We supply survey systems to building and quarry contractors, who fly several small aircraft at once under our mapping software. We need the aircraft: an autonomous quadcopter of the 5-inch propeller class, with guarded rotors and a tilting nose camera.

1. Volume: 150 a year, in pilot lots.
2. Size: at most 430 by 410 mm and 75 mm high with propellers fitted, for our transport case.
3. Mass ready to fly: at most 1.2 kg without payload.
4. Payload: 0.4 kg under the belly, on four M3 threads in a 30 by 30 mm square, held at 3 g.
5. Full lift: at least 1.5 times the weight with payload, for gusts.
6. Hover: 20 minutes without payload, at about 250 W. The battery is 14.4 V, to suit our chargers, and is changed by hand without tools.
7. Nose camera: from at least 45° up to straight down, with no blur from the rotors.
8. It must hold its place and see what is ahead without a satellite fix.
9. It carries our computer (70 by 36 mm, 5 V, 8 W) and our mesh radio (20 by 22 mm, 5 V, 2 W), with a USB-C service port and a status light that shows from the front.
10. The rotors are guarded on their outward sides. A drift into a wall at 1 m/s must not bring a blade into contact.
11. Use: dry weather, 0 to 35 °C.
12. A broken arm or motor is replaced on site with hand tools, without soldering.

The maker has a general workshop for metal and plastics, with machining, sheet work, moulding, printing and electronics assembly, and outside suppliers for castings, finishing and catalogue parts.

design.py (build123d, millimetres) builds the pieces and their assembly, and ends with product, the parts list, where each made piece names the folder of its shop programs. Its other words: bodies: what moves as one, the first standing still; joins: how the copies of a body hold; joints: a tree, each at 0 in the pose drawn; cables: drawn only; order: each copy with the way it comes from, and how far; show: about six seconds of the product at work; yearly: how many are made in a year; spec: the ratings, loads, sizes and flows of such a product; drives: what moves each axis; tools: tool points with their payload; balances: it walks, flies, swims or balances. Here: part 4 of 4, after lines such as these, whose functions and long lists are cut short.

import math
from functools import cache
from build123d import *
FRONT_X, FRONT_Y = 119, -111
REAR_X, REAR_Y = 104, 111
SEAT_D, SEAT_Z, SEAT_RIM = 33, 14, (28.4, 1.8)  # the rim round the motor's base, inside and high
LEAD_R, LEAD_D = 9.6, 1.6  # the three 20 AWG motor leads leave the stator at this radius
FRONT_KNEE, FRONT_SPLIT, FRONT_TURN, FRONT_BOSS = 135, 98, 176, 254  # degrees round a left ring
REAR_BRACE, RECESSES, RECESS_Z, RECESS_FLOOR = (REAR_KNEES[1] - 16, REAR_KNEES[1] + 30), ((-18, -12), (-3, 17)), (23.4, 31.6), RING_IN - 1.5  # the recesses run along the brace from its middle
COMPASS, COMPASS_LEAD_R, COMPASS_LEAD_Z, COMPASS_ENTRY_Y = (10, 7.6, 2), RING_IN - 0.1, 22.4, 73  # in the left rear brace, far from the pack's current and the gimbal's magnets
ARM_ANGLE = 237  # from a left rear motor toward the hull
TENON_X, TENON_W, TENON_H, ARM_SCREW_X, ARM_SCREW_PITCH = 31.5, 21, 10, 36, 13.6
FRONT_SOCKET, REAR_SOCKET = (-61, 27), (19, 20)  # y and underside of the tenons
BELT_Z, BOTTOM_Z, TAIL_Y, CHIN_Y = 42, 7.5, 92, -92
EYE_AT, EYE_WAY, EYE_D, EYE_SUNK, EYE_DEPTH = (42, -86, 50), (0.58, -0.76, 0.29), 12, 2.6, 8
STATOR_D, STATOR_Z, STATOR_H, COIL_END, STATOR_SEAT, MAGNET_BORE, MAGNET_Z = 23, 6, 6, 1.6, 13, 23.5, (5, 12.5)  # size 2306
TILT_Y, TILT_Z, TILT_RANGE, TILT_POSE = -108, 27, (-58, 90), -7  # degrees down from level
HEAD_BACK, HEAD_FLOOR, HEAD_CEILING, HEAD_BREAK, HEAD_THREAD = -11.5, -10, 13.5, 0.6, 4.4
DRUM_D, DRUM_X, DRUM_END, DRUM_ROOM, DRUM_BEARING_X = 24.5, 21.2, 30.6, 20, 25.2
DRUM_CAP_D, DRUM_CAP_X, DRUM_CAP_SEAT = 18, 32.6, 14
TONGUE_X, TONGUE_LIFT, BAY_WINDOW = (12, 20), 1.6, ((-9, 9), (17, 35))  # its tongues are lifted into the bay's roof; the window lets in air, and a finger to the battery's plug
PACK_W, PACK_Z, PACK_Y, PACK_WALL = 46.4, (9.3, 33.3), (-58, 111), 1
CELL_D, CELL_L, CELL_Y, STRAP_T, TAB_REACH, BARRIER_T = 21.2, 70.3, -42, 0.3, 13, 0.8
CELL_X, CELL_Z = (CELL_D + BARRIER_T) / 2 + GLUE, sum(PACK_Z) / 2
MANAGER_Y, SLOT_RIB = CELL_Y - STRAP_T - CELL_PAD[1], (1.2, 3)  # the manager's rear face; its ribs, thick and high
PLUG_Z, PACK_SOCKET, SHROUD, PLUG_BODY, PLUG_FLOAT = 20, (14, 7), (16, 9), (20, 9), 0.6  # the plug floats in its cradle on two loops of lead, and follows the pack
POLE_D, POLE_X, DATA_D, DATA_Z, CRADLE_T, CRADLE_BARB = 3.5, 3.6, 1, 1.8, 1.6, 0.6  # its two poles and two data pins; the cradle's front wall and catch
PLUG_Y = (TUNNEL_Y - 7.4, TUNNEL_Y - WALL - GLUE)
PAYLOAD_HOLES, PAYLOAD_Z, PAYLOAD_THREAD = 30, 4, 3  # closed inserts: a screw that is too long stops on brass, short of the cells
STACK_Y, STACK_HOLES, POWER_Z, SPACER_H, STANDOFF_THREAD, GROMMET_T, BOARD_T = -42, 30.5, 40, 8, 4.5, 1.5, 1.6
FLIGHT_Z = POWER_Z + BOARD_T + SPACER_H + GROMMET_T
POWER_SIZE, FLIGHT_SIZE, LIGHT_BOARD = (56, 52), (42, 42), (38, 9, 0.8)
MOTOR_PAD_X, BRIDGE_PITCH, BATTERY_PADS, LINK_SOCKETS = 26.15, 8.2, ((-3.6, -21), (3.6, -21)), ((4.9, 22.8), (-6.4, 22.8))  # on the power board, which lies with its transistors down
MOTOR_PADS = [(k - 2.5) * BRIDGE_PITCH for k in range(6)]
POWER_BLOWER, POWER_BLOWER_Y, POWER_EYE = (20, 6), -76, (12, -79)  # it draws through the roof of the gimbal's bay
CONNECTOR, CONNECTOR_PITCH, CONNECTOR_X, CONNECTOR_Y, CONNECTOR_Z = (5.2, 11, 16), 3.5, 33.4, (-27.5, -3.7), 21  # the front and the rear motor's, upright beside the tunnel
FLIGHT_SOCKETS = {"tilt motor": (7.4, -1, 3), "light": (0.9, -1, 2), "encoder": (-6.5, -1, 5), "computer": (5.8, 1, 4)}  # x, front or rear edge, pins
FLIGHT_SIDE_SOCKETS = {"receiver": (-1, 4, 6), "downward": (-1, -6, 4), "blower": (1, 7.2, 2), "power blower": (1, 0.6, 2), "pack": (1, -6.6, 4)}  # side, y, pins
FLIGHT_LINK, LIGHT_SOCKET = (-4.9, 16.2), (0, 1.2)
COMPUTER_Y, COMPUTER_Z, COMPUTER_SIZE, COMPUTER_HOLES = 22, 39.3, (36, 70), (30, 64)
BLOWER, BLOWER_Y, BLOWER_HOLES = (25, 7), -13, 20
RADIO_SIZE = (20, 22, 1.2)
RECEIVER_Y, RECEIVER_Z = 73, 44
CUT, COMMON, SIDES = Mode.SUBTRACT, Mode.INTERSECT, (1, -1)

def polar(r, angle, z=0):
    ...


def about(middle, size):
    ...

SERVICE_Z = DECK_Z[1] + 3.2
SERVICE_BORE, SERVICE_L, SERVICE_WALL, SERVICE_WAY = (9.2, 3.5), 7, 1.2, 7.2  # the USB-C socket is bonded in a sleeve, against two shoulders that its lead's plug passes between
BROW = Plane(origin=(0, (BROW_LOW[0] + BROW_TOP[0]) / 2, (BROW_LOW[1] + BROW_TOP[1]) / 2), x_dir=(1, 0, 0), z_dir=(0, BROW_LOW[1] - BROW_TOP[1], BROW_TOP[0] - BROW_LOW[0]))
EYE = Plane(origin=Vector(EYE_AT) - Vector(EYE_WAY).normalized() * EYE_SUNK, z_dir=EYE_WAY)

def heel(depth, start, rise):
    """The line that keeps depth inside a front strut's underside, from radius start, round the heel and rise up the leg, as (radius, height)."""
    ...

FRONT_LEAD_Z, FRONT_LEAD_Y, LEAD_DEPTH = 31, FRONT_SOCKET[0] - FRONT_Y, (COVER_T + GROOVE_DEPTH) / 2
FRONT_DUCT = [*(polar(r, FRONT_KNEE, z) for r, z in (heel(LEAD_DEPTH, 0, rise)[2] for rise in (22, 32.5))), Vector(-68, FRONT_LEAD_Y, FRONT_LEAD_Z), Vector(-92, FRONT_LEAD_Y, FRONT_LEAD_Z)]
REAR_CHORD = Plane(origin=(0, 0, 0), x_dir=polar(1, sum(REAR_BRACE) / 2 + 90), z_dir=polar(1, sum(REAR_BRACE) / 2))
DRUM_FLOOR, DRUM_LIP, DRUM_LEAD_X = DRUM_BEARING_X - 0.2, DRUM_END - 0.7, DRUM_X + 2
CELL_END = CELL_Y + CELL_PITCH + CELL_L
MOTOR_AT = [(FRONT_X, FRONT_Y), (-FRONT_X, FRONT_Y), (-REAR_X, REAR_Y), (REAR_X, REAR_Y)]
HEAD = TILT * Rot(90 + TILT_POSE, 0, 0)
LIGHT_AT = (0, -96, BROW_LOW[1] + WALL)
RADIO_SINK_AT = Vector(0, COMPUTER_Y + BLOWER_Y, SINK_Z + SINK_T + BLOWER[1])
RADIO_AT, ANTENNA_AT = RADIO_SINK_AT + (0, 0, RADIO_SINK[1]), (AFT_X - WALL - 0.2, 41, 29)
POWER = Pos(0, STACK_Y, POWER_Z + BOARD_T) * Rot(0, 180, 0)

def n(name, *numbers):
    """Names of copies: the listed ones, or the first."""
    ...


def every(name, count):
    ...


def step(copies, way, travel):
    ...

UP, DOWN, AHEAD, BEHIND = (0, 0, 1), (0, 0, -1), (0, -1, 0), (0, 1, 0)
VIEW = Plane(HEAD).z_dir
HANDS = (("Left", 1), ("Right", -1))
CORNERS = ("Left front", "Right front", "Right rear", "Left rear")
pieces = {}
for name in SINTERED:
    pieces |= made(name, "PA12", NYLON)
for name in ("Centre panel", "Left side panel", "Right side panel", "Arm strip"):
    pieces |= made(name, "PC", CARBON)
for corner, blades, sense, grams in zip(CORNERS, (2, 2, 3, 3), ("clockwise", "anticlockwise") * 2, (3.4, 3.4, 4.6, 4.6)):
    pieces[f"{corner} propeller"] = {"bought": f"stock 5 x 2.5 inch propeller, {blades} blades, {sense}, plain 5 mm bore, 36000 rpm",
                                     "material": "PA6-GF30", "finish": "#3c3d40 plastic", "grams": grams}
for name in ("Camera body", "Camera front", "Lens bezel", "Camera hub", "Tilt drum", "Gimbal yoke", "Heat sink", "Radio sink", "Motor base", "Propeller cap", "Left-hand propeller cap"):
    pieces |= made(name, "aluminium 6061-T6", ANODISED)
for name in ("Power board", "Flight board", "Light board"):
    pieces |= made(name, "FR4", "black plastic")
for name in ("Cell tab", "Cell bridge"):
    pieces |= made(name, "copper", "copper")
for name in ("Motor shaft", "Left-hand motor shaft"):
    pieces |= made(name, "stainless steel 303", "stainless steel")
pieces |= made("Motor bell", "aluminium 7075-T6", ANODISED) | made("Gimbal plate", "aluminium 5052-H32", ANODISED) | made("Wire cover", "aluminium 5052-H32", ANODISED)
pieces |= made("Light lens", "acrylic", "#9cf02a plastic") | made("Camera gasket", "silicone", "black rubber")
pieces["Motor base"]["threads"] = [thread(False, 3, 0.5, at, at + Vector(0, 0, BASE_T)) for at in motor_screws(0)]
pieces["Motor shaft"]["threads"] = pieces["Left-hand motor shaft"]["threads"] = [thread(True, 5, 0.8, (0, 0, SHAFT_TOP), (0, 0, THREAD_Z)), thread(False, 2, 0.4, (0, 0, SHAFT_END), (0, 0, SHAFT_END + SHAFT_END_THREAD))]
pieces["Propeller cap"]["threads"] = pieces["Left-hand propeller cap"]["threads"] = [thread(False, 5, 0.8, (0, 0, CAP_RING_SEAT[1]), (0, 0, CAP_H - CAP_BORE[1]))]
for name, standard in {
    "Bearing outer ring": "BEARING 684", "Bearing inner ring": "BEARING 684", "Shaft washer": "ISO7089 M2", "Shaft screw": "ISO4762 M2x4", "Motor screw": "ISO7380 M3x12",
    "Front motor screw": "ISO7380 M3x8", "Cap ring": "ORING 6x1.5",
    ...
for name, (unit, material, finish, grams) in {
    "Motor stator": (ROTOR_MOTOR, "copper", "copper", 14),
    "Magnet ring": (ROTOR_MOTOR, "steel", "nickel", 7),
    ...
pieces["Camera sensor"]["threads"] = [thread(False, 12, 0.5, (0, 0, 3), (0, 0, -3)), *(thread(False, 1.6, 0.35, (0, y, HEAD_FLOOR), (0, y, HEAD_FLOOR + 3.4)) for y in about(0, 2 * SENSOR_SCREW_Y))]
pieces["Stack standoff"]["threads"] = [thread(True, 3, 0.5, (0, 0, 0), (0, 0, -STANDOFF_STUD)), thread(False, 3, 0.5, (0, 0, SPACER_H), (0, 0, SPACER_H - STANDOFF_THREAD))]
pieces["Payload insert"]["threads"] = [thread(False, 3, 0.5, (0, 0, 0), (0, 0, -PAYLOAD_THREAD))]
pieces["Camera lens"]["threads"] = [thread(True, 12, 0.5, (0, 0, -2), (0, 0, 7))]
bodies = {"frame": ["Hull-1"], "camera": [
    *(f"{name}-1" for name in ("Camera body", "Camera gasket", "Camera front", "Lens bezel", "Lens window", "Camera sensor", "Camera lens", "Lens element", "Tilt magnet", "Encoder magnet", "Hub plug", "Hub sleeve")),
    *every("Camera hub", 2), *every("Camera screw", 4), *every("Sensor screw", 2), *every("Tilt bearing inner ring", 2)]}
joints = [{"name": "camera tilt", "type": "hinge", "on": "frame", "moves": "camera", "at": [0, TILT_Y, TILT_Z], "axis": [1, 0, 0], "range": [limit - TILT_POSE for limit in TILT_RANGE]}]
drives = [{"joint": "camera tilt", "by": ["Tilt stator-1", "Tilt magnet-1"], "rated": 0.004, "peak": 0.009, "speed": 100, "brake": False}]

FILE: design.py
# Screws in metal threads are set with medium threadlocker, the two sensor screws with sealant, and the lens's focus with lacquer.
# Each propeller's cap clamps it on the bell's knurled seat, good for 0.6 N m; the cap has the hand of thread that spinning up tightens, and is braked by its O-ring.
# Each shaft's washer is screwed down on the shaft's end, not on a bearing: both inner rings slide, and only the wave spring loads them.
# The drum caps, the connectors and the power board's blower are bonded with a peelable adhesive or foam tape.
joins = [
    *([f"{name}-1", "Canopy-1", "glue"] for name in ("Centre panel", "Left side panel", "Right side panel", "Light lens", "Light board")),
    *([copy, "Hull-1", "glue"] for copy in ("Satellite receiver-1", "Antenna-1", "Antenna-2", "Downward sensor-1", "Service socket-1", "Power blower-1",
                                         *every("Battery pad", 2), *every("Motor connector", 4))),
    ["Battery plug-1", "Hull-1", "snap"], ["Mesh radio-1", "Radio sink-1", "glue"], ["Power sink-1", "Power board-1", "glue"], ["Compass-1", "Left rear guard-1", "glue"],
    # the knurled inserts are melted in, not pressed cold
    *([copy, "Hull-1", "press"] for name in ("Stack insert", "Computer insert", "Payload insert", "Cheek insert", "Gimbal guard insert") for copy in every(name, 4)),
    *([copy, "Hull-1", "press"] for copy in every("Bracket insert", 2)),
    *([copy, f"{arm} arm-1", "press"] for k, arm in enumerate(("Left front", "Right front", "Left rear", "Right rear")) for copy in n("Arm insert", 2 * k + 1, 2 * k + 2)),
    *([copy, other, "snap"] for copy in every("Gimbal damper", 4) for other in ("Gimbal plate-1", "Gimbal bracket-1")),  # their rubber collars are pulled through the holes
    *([f"Drop pin-{k}", f"Gimbal damper-{k}", "press"] for k in range(1, 5)), *([f"Drop pin cap-{k}", f"Drop pin-{k}", "press"] for k in range(1, 5)),
    ["Lens bezel-1", "Camera front-1", "glue"], ["Lens window-1", "Lens bezel-1", "glue"], ["Thermal pad-1", "Computer-1", "glue"],
    ["Tilt stator-1", "Tilt drum-1", "glue"], ["Tilt magnet-1", "Camera hub-1", "glue"], ["Tilt encoder-1", "Tilt drum-2", "glue"], ["Encoder magnet-1", "Camera hub-2", "glue"],
    ["Battery lid-1", "Battery case-1", "glue"], ["Power button-1", "Battery case-1", "glue"], ["Battery manager-1", "Battery case-1", "glue"], ["Battery case-1", "Hull-1", "snap"],
    *([f"Cell-{k}", "Battery case-1", "glue"] for k in range(1, 5)),
    *([f"Cell ring-{k}", f"Cell-{k}", "glue"] for k in range(1, 5)),
    # each tab is welded to its own cell before the rows are stacked; the ears of two that meet stand out past the cans, and are soldered together with their balance lead
    *([f"Cell tab-{tab}", f"Cell-{cell}", "weld"] for tab, cell in enumerate((1, 1, 2, 3, 3, 4), 1)), ["Cell tab-2", "Cell tab-3", "solder"], ["Cell tab-5", "Cell tab-6", "solder"],
    *(["Cell bridge-1", copy, "weld"] for copy in n("Cell", 2, 4)),
    *([f"Cell pad-{k}", other, "glue"] for k in (1, 2) for other in (f"Cell tab-{3 * k - 2}", "Battery manager-1")), *([copy, "Cell bridge-1", "glue"] for copy in n("Cell pad", 3, 4)),
    ["Hub plug-1", "Camera hub-1", "press"], ["Hub sleeve-1", "Camera hub-2", "press"],
]
for k, (hand, side) in enumerate(HANDS, 1):
    joins += [[f"Vision camera-{k}", f"{hand} cheek-1", "glue"], [f"Arm strip-{k}", f"{hand} rear arm-1", "glue"], [f"Wire cover-{k}", f"{hand} front arm-1", "glue"],
              [f"Camera hub-{k}", "Camera body-1", "glue"], [f"Drum cap-{k}", f"Tilt drum-{k}", "glue"], [f"Drum bush-{k}", f"Tilt drum-{k}", "glue"],
              [f"Tilt bearing outer ring-{k}", f"Tilt drum-{k}", "press"], [f"Tilt bearing inner ring-{k}", f"Camera hub-{k}", "press"]]

order = [
    {"put": ["Hull-1"]}, step(every("Stack insert", 4) + every("Computer insert", 4) + every("Cheek insert", 4), UP, 30), step(every("Payload insert", 4), DOWN, 10),
    step(n("Gimbal guard insert", 1, 2), (1, 0, 0), 15), step(n("Gimbal guard insert", 3, 4), (-1, 0, 0), 15), step("Downward sensor-1", DOWN, 12),
    step("Service socket-1", BEHIND, 12), step(every("Bracket insert", 2), AHEAD, 30), step(every("Battery pad", 2), BEHIND, 165),
    {"put": ["Antenna-1"], "path": [[-2, 0, 0], [0, 0, 40]]}, {"put": ["Antenna-2"], "path": [[2, 0, 0], [0, 0, 40]]},
    {"group": "camera front", "steps": [{"put": ["Camera front-1"]}, step("Lens bezel-1", VIEW, 10), step("Lens window-1", VIEW, 10)]},
    *({"group": f"drum {k}", "steps": [{"put": [f"Tilt drum-{k}"]}, step([f"Tilt bearing outer ring-{k}", f"Tilt bearing inner ring-{k}"], (-side, 0, 0), 15), step(inside, (-side, 0, 0), 10), step(f"Drum bush-{k}", BEHIND, 5)]}
      for k, side, inside in ((1, 1, "Tilt stator-1"), (2, -1, "Tilt encoder-1"))),
    # The dampers are pulled through plate and bracket while both sides are free and their bores empty; the pins and caps follow.
    {"group": "mount", "steps": [{"put": ["Gimbal plate-1"]}, step(every("Gimbal damper", 4), BEHIND, 10), step("Gimbal bracket-1", BEHIND, 10),
                                 step(every("Drop pin", 4), AHEAD, 20), step(every("Drop pin cap", 4), BEHIND, 10)]},
    {"group": "gimbal", "steps": [
        {"put": ["Camera body-1"]}, step("Camera hub-1", (1, 0, 0), 10), step("Camera hub-2", (-1, 0, 0), 10),
        {"put": ["Hub sleeve-1"], "path": [[6, 0, 0], list(VIEW * 20)]}, {"put": ["Hub plug-1"], "path": [[-6, 0, 0], list(VIEW * 20)]}, step("Camera sensor-1", VIEW, 25), step(every("Sensor screw", 2), -VIEW, 10),
        step(["Camera lens-1", "Lens element-1"], VIEW, 15), step("Camera gasket-1", VIEW, 20), step("@camera front", VIEW, 20), step(every("Camera screw", 4), -VIEW, 25),
        step("Tilt magnet-1", (1, 0, 0), 15), step("Encoder magnet-1", (-1, 0, 0), 15), step("@drum 1", (1, 0, 0), 15), step("@drum 2", (-1, 0, 0), 15),
        step("Gimbal yoke-1", BEHIND, 15), step(every("Drum screw", 4), BEHIND, 25), step("Drum cap-1", (1, 0, 0), 10), step("Drum cap-2", (-1, 0, 0), 10),
        step("@mount", BEHIND, 10), step(every("Yoke screw", 2), BEHIND, 20)]},
]
for k, (hand, side) in enumerate(HANDS):
    order += [step(f"{hand} gimbal guard-1", (side, 0, 0), 20), step(n("Gimbal guard screw", 2 * k + 1, 2 * k + 2), (side, 0, 0), 20)]
for k, corner in enumerate(CORNERS, 1):
    rotor, side, front = f"{corner.lower()} rotor", 1 if "Left" in corner else -1, "front" in corner
    rings, hand = (2 * k - 1, 2 * k), 1 if side > 0 else 2
    shaft, cap = (f"{('Left-hand ' * (k % 2) + name).capitalize()}-{(k + 1) // 2}" for name in ("motor shaft", "propeller cap"))
    arm_screws, underside = [2 * hand - 1 + 4 * (not front), 2 * hand + 4 * (not front)], f"{corner} {'arm' if front else 'guard'}-1"
    bodies[rotor] = [*(f"{name}-{k}" for name in ("Motor bell", "Magnet ring", "Preload spring", "Shaft washer", "Shaft screw", "Cap ring")), shaft, cap, f"{corner} propeller-1",
                     *n("Bearing inner ring", *rings)]
    joints.append({"name": rotor, "type": "hinge", "on": "frame", "moves": rotor, "at": [*MOTOR_AT[k - 1], SEAT_Z], "axis": [0, 0, 1]})
    drives.append({"joint": rotor, "by": [f"Motor stator-{k}", f"Magnet ring-{k}"], "rated": 0.06, "peak": 0.163, "speed": 180000, "brake": False})
    joins += [[f"Motor stator-{k}", f"Motor base-{k}", "glue"], [f"Magnet ring-{k}", f"Motor bell-{k}", "glue"], [shaft, f"Motor bell-{k}", "press"],
              [f"Lead grommet-{k}", f"Motor base-{k}", "press"], [f"Foot-{k}", underside, "glue"], [f"Leg insert-{k}", underside, "press"], [f"Cap ring-{k}", cap, "press"],
              *([copy, f"Motor base-{k}", "press"] for copy in n("Bearing outer ring", *rings))]
    # An arm is built with its motor as a spare part: the leads are laid and drawn through the tenon, and their contacts click into the connector, which passes the hull's socket.
    lower, upper = ([f"Bearing outer ring-{r}", f"Bearing inner ring-{r}"] for r in rings)
    motor = [step(f"@motor {k}", UP, 35), step(n("Front motor screw" if front else "Motor screw", *range((4 * k - 4) % 8 + 1, (4 * k - 4) % 8 + 5)), DOWN, 20)]
    feet = [step(f"Leg insert-{k}", DOWN, 10), step(f"Foot-{k}", DOWN, 10)]
    guard = {"group": f"guard {k}", "steps": [{"put": [underside]}, *feet, *[step("Compass-1", -REAR_CHORD.z_dir, 10)] * (side > 0)]}
    order += [
        {"group": f"bell {k}", "steps": [{"put": [f"Motor bell-{k}"]}, step(f"Magnet ring-{k}", DOWN, 15), step(shaft, DOWN, 30)]},
        {"group": f"motor {k}", "steps": [
            {"put": [f"Motor base-{k}"]}, step(lower, DOWN, 12), step(upper, UP, 12), step(f"Preload spring-{k}", UP, 12),
            step(f"Lead grommet-{k}", DOWN, 8), step(f"Motor stator-{k}", UP, 15), step(f"@bell {k}", UP, 20), step(f"Shaft washer-{k}", DOWN, 8), step(f"Shaft screw-{k}", DOWN, 8)]},
        {"group": f"cap {k}", "steps": [{"put": [cap]}, step(f"Cap ring-{k}", DOWN, 5)]}, *[guard] * (not front),
        {"group": f"arm {k}", "steps": [{"put": [f"{corner} arm-1"]}, step(n("Arm insert", *arm_screws), DOWN, 25),
                                        *([*feet, *motor, step(f"Wire cover-{hand}", DOWN, 30)] if front else [step(f"Arm strip-{hand}", UP, 20), step(f"@guard {k}", DOWN, 45), *motor])]},
        step(f"@arm {k}", (side, 0, 0), 30), step(n("Arm screw", *arm_screws), DOWN, 30),
        *([step(f"{corner} guard-1", UP, 45), step(n("Front guard screw", *range(3 * hand - 2, 3 * hand + 1)), UP, 15)] if front else [step(f"Rear guard screw-{hand}", DOWN, 30)]),
    ]
order += [
    step(every("Motor connector", 4), UP, 30),
    # The plug's leads are soldered to the power board on the bench; the plug goes down into its cradle ahead of the board, and comes out with it.
    {"group": "speed controllers", "steps": [{"put": ["Power board-1"]}, step("Power sink-1", UP, 15)]}, step("Battery plug-1", UP, 40), step("@speed controllers", UP, 25),
    step(every("Stack standoff", 4), UP, 20), step("Power blower-1", UP, 20),
    {"group": "flight controller", "steps": [{"put": ["Flight board-1"]}, step(every("Stack grommet", 4), UP, 10)]}, step("@flight controller", UP, 20), step(every("Stack screw", 4), UP, 25),
    step("Computer-1", UP, 25), step("Thermal pad-1", UP, 20), step("Heat sink-1", UP, 20), step(every("Computer screw", 4), UP, 25), step("Blower-1", UP, 20),
    step("Radio sink-1", UP, 20), step(every("Blower screw", 2), UP, 20), step("Mesh radio-1", UP, 20),
    step("Satellite receiver-1", UP, 20), {"put": ["@gimbal"], "path": [[0, 0, -TONGUE_LIFT], [0, -50, 0]]}, step(every("Bracket screw", 2), AHEAD, 50),
    *({"group": f"cheek {k}", "steps": [{"put": [f"{hand} cheek-1"]}, step(f"Vision camera-{k}", (side * EYE_WAY[0], *EYE_WAY[1:]), 20)]} for k, (hand, side) in enumerate(HANDS, 1)),
    step("@cheek 1", UP, 25), step("@cheek 2", UP, 25), step(every("Cheek screw", 4), UP, 25),
    {"group": "canopy", "steps": [{"put": ["Canopy-1"]}, step("Light board-1", BEHIND, 25), step("Light lens-1", BROW.z_dir, 10),
                                  *(step(f"{name} panel-1", UP, 15) for name in ("Centre", "Left side", "Right side"))]},
    step("@canopy", UP, 30), step(every("Canopy screw", 4), UP, 20), step(every("Belly screw", 4), DOWN, 45), step("Rear cap-1", UP, 25), step(every("Cap screw", 2), UP, 15),
    *(step(f"{corner} propeller-1", UP, 20) for corner in CORNERS), *(step(f"@cap {k}", UP, 15) for k in range(1, 5)),
    *({"group": f"cell {k}", "steps": [{"put": [f"Cell-{k}"]}, step(f"Cell ring-{k}", AHEAD if k < 3 else BEHIND, 5), *(step(f"Cell tab-{tab}", way, 5) for tab, way in zip(tabs, (AHEAD, BEHIND)))]}
      for k, tabs in enumerate(((1, 2), (3,), (4, 5), (6,)), 1)),
    {"group": "cells", "steps": [{"put": ["Cell bridge-1"]}, *(step(f"@cell {k}", AHEAD, 10) for k in (2, 4, 1, 3)), step(n("Cell pad", 1, 2), AHEAD, 10), step(n("Cell pad", 3, 4), BEHIND, 10),
                                 step("Battery manager-1", AHEAD, 10)]},
    {"group": "battery", "steps": [{"put": ["Battery case-1"]}, step("Power button-1", BEHIND, 12), step("@cells", UP, 30), step("Battery lid-1", UP, 15)]},
    step("@battery", BEHIND, 165),
]


# ================================================================ Wiring
def cable(d, points, finish="black rubber", moving=0):
    """A cable along straight runs, bent at 3.2 diameters; its first so many points ride on the camera."""
    points = [Vector(p) for p in points]
    through = [(points[0], points[1] - points[0])]
    for a, b, c in zip(points, points[1:], points[2:]):
        u, v = (b - a).normalized(), (c - b).normalized()
        half = math.radians(u.get_angle(v)) / 2
        reach, rise = 3.2 * d * math.tan(half), 3.2 * d * (1 / math.cos(half) - 1)
        through += [(b - u * reach, u), (b + (v - u).normalized() * rise, u + v), (b + v * reach, v)] if half > 0.3 else [(b - u * max(reach, d), u), (b + v * max(reach, d), v)]
    through.append((points[-1], points[-1] - points[-2]))
    return {"d": d, "finish": finish, "through": [["camera" if k < moving else "frame", list(p), list(way.normalized())] for k, (p, way) in enumerate(through)]}


def alongside(points, offset):
    """The run that keeps beside another through all its corners."""
    run = [points[0] + offset]
    for a, b, c in zip(points, points[1:], [*points[2:], 2 * points[-1] - points[-2]]):
        u = (b - a).normalized()
        mitre = u + (c - b).normalized()
        run.append(run[-1] + u * ((b - run[-1]).dot(mitre) / u.dot(mitre)))
    return run


def on_side(points, side):
    return [(side * x, y, z) for x, y, z in points]


def motor_leads(front):
    """The three leads of a left motor, from its coils through the arm and round a loop of slack to its connector, and the three from there to their pads."""
    motor, bearing, (y, low) = (Vector(FRONT_X, FRONT_Y), FRONT_KNEE, FRONT_SOCKET) if front else (Vector(REAR_X, REAR_Y), ARM_ANGLE, REAR_SOCKET)
    bends = heel(LEAD_DEPTH, LEAD_R, 0)[:2] if front else [(LEAD_R, 10.1), (32, 10.1), (82, 20.5)]
    trunk = [motor + polar(r, bearing, z) for r, z in [(LEAD_R, SEAT_Z + STATOR_Z - COIL_END), *bends]]
    z, way, lane, plug_y = FRONT_LEAD_Z if front else low + TENON_H / 2, 1 if front else -1, 27.2, CONNECTOR_Y[not front]
    trunk += [*([motor + p for p in FRONT_DUCT[1:3]] if front else [Vector(50, y, z)]), Vector(lane, y, z), Vector(lane, y, 13), Vector(lane, y + way * 8, 13)]
    runs = sorted((alongside(trunk, polar(k * (LEAD_D + 0.05), bearing + 90)) for k in (-1, 0, 1)), key=lambda run: -run[-1].Z)
    for k, (run, pad) in enumerate(zip(runs, MOTOR_PADS[:3] if front else MOTOR_PADS[3:])):
        pin_y, floor = plug_y + way * (k - 1) * CONNECTOR_PITCH, run[-1].Z
        yield [*run[:-1], (run[-1].X, pin_y - way * 7.5, floor), (CONNECTOR_X, pin_y, floor), (CONNECTOR_X, pin_y, CONNECTOR_Z)]
        pin_y, top = plug_y + (k - 1) * CONNECTOR_PITCH, POWER_Z + BOARD_T + 5.2 + (2 - k) * (LEAD_D + 0.1)
        bow = (CONNECTOR_X, pin_y, top), (29 if front else 27.6, pin_y - 7, top)
        yield [(CONNECTOR_X, pin_y, CONNECTOR_Z + CONNECTOR[2]), *bow, (MOTOR_PAD_X, STACK_Y + pad, top), (MOTOR_PAD_X, STACK_Y + pad, POWER_Z + BOARD_T)]


def compass_lead():
    """From the compass down its recess, along the groove under the ring, through the hull's side and up to the receiver."""
    centre, low = Vector(REAR_X, REAR_Y), COMPASS_LEAD_Z
    recess = [centre + REAR_CHORD.from_local_coords((u, z, RECESS_FLOOR - 0.6)) for u, z in ((RECESSES[1][0] + 0.2 + COMPASS[0], 27), (10.5, 27), (14.5, low))]
    x, y, z = REAR_X - COMPASS_LEAD_R, COMPASS_ENTRY_Y, RECEIVER_Z + 1.5
    return [*recess, *(centre + polar(COMPASS_LEAD_R + 0.1, a, low) for a in (166, 172, 178)), (x, REAR_Y - 28, low), (x + 4.4, y, low), (29, y, low), (29, y - 4, z), (10, y - 4, z)]


def flight_plug(name, lead_out=4):
    """The mouth of a socket on the flight board, and a point straight out from it."""
    half, z = FLIGHT_SIZE[0] / 2, FLIGHT_Z + BOARD_T + 1.5
    if name in FLIGHT_SOCKETS:
        x, end, _ = FLIGHT_SOCKETS[name]
        return [(x, STACK_Y + end * out, z) for out in (half - 0.6, half + lead_out)]
    side, y, _ = FLIGHT_SIDE_SOCKETS[name]
    return [(side * out, STACK_Y + y, z) for out in (half - 0.6, half + lead_out)]


def computer_plug(x, y):
    """A turn at x, straight into a socket on the computer's side."""
    return [(x, y, COMPUTER_PLUG_Z), (math.copysign(COMPUTER_SIZE[0] / 2, x), y, COMPUTER_PLUG_Z)]


def drum_lead(side, name):
    mouth, out = flight_plug(name, 7)
    over = TILT_Z + 6.2
    return [*on_side([(DRUM_LEAD_X, TILT_Y + DRUM_ROOM / 2, TILT_Z), (DRUM_LEAD_X, -93.4, TILT_Z), (DRUM_LEAD_X, -92.4, over), (DRUM_LEAD_X, out[1], over), (DRUM_LEAD_X, *out[1:])], side), out, mouth]


def upright_plug(at, board_z, top):
    return [(*tuple(at)[:2], z) for z in (board_z + BOARD_T + 4.2, top)]


def on_power_board(at):
    return (POWER * Pos(at)).position


def battery_lead(side, finish):
    """A free loop from the plug's side to its pad under the power board, into whose hole its bared end rises."""
    (x, y, _), r = on_power_board(BATTERY_PADS[0]), 3 * POLE_D
    low, middle = PLUG_Z - (PLUG_BODY[1] - POLE_D) / 2, POWER_Z - 2.5 - r
    start = -90 - math.degrees(math.acos((middle - low) / r))
    centre = Vector(PLUG_BODY[0] / 2 - polar(r, start).X, middle)
    loop = [*((centre + polar(r, a), sum(PLUG_Y) / 2 - 0.6, a + 90) for a in (start, -60, -10, 40, 90)), (Vector(x, POWER_Z), y, 150)]
    return {"d": POLE_D, "finish": finish, "through": [["frame", [side * p.X, at, p.Y], [side * polar(1, a).X, 0, polar(1, a).Y]] for p, at, a in loop]}


def light_lead():
    """Laid in a meander over the bay's roof, it lets the canopy be held 100 mm up while it is plugged in."""
    mouth, z = flight_plug("light")[0], LIGHT_PLUG.Z
    return [mouth, (mouth[0], -74, z), (22, -74, z), (22, -80.6, z), (-22, -80.6, z), (-22, -87.2, z), (0, -87.2, z), LIGHT_PLUG]


def radio_lead(x, y, *onward):
    """From the radio's rear edge down over the computer's fins to y, and on from there."""
    edge, z = RADIO_AT.Y + RADIO_SIZE[1] / 2, RADIO_AT.Z + RADIO_SIZE[2] / 2
    return [(x, edge, z), (x, edge + 5, z), (x, y, RADIO_SINK_AT.Z + 2), *onward]


EYE_BACK, COMPUTER_PLUG_Z, CAP_GAP = EYE.origin - EYE.z_dir * EYE_DEPTH, COMPUTER_Z + 2.6, DRUM_CAP_X - 1.4
LIGHT_PLUG = Vector(LIGHT_AT) + Vector(0, LIGHT_SOCKET[1] + 2.6, LIGHT_BOARD[2] + 1.5)
EAR_AT, POLE_AT = polar(TAB_REACH - 0.8, -45), polar(TAB_REACH - 1.7, 45)
# Rails
#   14.4 V, 60 A: four 21700 cells in series, through the pack's manager (80 A fuse, cell balance, thermistor, cut-out), its socket and two looped 14 AWG leads to the power board.
#     Six 100 uF 35 V hybrid cans and two ceramics at each half bridge take the ripple; an 18 V suppressor clamps the spikes, and braking stops above 17.5 V.
#   5 V, 3 A, power board, with a choke of 5 A: computer 1.6 A, and through it the mesh radio 0.4 A and, at 3.3 V, the three cameras.
#   5 V, 1.2 A, flight board: tilt motor 0.5 A, light bar 0.1 A, downward sensor 0.1 A, blowers 0.18 A, satellite receiver and compass 0.05 A.
#   3.3 V: the four speed controllers (1.2 A, power board); processor, gyroscope, barometer and tilt encoder (0.6 A, flight board).
# Drivers and inputs
#   Each rotor: an STSPIN32F0A and six 60 A transistors on the power board, three 20 AWG silicone leads with a keyed connector; 4 A in hover, 17 A held, 48 A for a moment.
#     Three comparators against a star point sense the back-EMF, and it brakes electrically, so there is no encoder and no brake. Its speed is limited to 30,000 rpm.
#     A 2 milliohm shunt trips its own bridge at 50 A, so a fouled rotor never opens the pack.
#     The sum of the four shunts and the board's thermistor go to the flight board, which holds the total to 60 A and the board under 95 C:
#     24 N of thrust, against 10.5 N of weight, or 14.5 N with the payload.
#   Pack: its manager reports the cells' temperature and charge over the plug's two data pins to a serial port of the flight board,
#     which limits speed and climb from 55 C and lands at 65 C or when the reports stop; the manager's own cut-out, at 80 C, is only the last resort.
#     Its lead has a four-way JST SH plug with the serial ports' pin order, which is too wide for the tilt motor's three-way 5 V socket.
#   Camera tilt: STSPIN233 (1.3 A) on the flight board, lead from the left drum; ring encoder on I2C, lead from the right drum.
#     The driver is off until the processor enables it, and pauses after each overcurrent.
#     The encoder, on 3.3 V, has the only five-way JST SH plug, which is too wide for the four-way 5 V socket of the downward sensor.
#   Main camera: micro-coaxial bundle through the right hub's bore, where it twists, to the computer. Vision cameras, radio and USB-C: to the computer.
#   Satellite receiver and downward sensor: serial ports of the flight board. Compass: I2C, through the receiver's socket, corrected by the measured current.
#   Light bar and the two blowers: the flight board's two low-side switches.
#   Stop: the button on the pack opens the manager's switch and cuts all drives; a kill command or a lost signal stops the speed controllers.
LINK_TOP, SIDE_RUN = FLIGHT_Z + 9.9, FLIGHT_Z + 1.5
RECEIVER_RUN = [Vector(p) for p in (*flight_plug("receiver"), (-23, -20, 53), (-17.5, 0, 50), (-17.5, 56, 49.6), *((x, RECEIVER_Y - 5, RECEIVER_Z + 1.5) for x in (-17.5, -10)))]
cables = [
    *(cable(LEAD_D, on_side(run, side)) for side in SIDES for front in (True, False) for run in motor_leads(front)),
    *(battery_lead(side, finish) for side, finish in zip(SIDES, ("red rubber", "black rubber"))),
    cable(1, [*flight_plug("pack"), (25, -66, 51), (11.6, -70.4, 47.5), (11.6, -70.4, 33), (5, -63.8, 30), (5, -63.8, PLUG_Z + PLUG_BODY[1] / 2)], "white rubber"),
    cable(1, [*upright_plug(on_power_board(LINK_SOCKETS[0]), POWER_Z, LINK_TOP), *upright_plug((FLIGHT_LINK[0], STACK_Y + FLIGHT_LINK[1]), FLIGHT_Z, LINK_TOP)[::-1]]),
    cable(1, [*upright_plug(on_power_board(LINK_SOCKETS[1]), POWER_Z, 49.4), (21.5, -18, 49.4), *computer_plug(21.5, -2)], "red rubber"),
    cable(1, [*flight_plug("computer", 6), (23, -8, 50), *computer_plug(23, 6)]),
    cable(1, [*flight_plug("blower"), (23, -12, 54.5), (18, 4, 50.3), (BLOWER[0] / 2, 4, 50.3)]),
    cable(1, [*flight_plug("power blower", 5.4), (26.4, -64, 52.6), (24, POWER_BLOWER_Y, BELT_Z + 3), (POWER_BLOWER[0] / 2, POWER_BLOWER_Y, BELT_Z + 3)]),
    *(cable(1, alongside(RECEIVER_RUN, Vector(0, 0, dz)), finish) for dz, finish in zip(about(0, 1), ("black rubber", "red rubber"))),
    cable(1, compass_lead()),
    cable(1, [*flight_plug("downward"), (-24, -65, 51), (-11.6, -70.4, 47), (-11.6, -70.4, 30), (-14, -67.8, 24), (-14, -67.8, 12), (-9, -67.8, 12)]),
    cable(1, light_lead()),
    cable(1, drum_lead(1, "tilt motor")), cable(1, drum_lead(-1, "encoder")),
    cable(1, [(HEAD * Pos(-8.75, 0, HEAD_FLOOR + 5)).position, (-8.75, TILT_Y, TILT_Z), (-CAP_GAP, TILT_Y, TILT_Z), (-CAP_GAP, -82, TILT_Z), (-25.3, -77.5, 30.5), (-25.3, -70, 30.5),
              (-29, -69, 46), (-29, -62, SIDE_RUN), (-29, -30, SIDE_RUN), (-23.5, -18, 51), (-21.5, -10, 44), *computer_plug(-21.5, -2)], moving=4),
    *(cable(1, on_side([EYE_BACK, EYE_BACK - EYE.z_dir * 4, (30.3, -64, SIDE_RUN + 1), (29, -30, SIDE_RUN + 1.2), (24.7, -18, SIDE_RUN), (23.8, -6, 45), *computer_plug(24.7, 14)], side)) for side in SIDES),
    *(cable(1, radio_lead(x, y, (22, y, RADIO_SINK_AT.Z + 1), *computer_plug(22, y)), finish) for x, y, finish in ((2, 42, "red rubber"), (0.6, 43.4, "black rubber"))),
    *(cable(0.8, on_side(radio_lead(8, 37, (26, 37, RADIO_SINK_AT.Z), (35, 38, 34), (ANTENNA_AT[0] - 0.2, 38, 34)), side)) for side in SIDES),
    cable(1.2, [(0, TAIL_Y - SERVICE_L, SERVICE_Z), (0, 70, SERVICE_Z), (0, 62, COMPUTER_PLUG_Z), (0, COMPUTER_Y + COMPUTER_SIZE[1] / 2, COMPUTER_PLUG_Z)]),
    # in the pack: the two poles' leads, the button's lead, and the balance leads from the three joints between the cells
    *(cable(2.3, [(side * (CELL_X + POLE_AT.X), y, CELL_Z + POLE_AT.Y) for y in (CELL_Y - STRAP_T, MANAGER_Y)], finish) for side, finish in zip(SIDES, ("red rubber", "black rubber"))),
    cable(0.8, [(0, PACK_Y[1] - 6, PLUG_Z), (0, PACK_Y[1] - 9.4, PLUG_Z), (0, PACK_Y[1] - 9.4, CELL_Z + 9), (0, MANAGER_Y, CELL_Z + 9)]),
    *(cable(0.8, [(side * (CELL_X + EAR_AT.X), y, CELL_Z + EAR_AT.Y) for y in (CELL_Y + CELL_L, MANAGER_Y)], "white rubber") for side in SIDES),
    cable(0.8, [(0, y, CELL_Z + 5.5) for y in (CELL_END, MANAGER_Y)], "white rubber"),
]
SPIN = {f"{corner.lower()} rotor": way for corner, way in zip(CORNERS, (-1, 1, -1, 1))}

product = {
    "name": "Guarded mapping quadcopter",
    "yearly": 150,
    "pieces": pieces, "bodies": bodies, "joins": joins, "joints": joints, "drives": drives, "order": order, "cables": cables,
    "balances": True,  # it flies, and stands on its four feet without power
    "tools": [{"on": "Hull-1", "at": [0, 0, PAYLOAD_Z], "payload_kg": 0.4}],  # for payload flights, four M3 spacers of the payload's height screw into the leg inserts
    "show": [
        {"light": True, "seconds": 0.5},
        *({"move": {**{rotor: way * 360 * turns for rotor, way in SPIN.items()}, "camera tilt": tilt}, "seconds": seconds, "steady": True}
          for turns, tilt, seconds in ((2, -40, 1.5), (7, 95, 2.5), (10, 0, 1.5))),
    ],
    "spec": {"grams": 930, "volts": 14.4, "watts": 250, "mates": [["Hull-1", "holes 30"]], "loads": [
        {"on": "Hull-1", "newtons": 12, "way": DOWN, "at": [0, 0, PAYLOAD_Z]},  # the payload at 3 g
        *({"on": f"Motor base-{k}", "newtons": newtons, "way": UP, "at": [*MOTOR_AT[k - 1], SEAT_Z]} for k, newtons in ((1, 9), (4, 11))),  # full thrust
    ]},
}
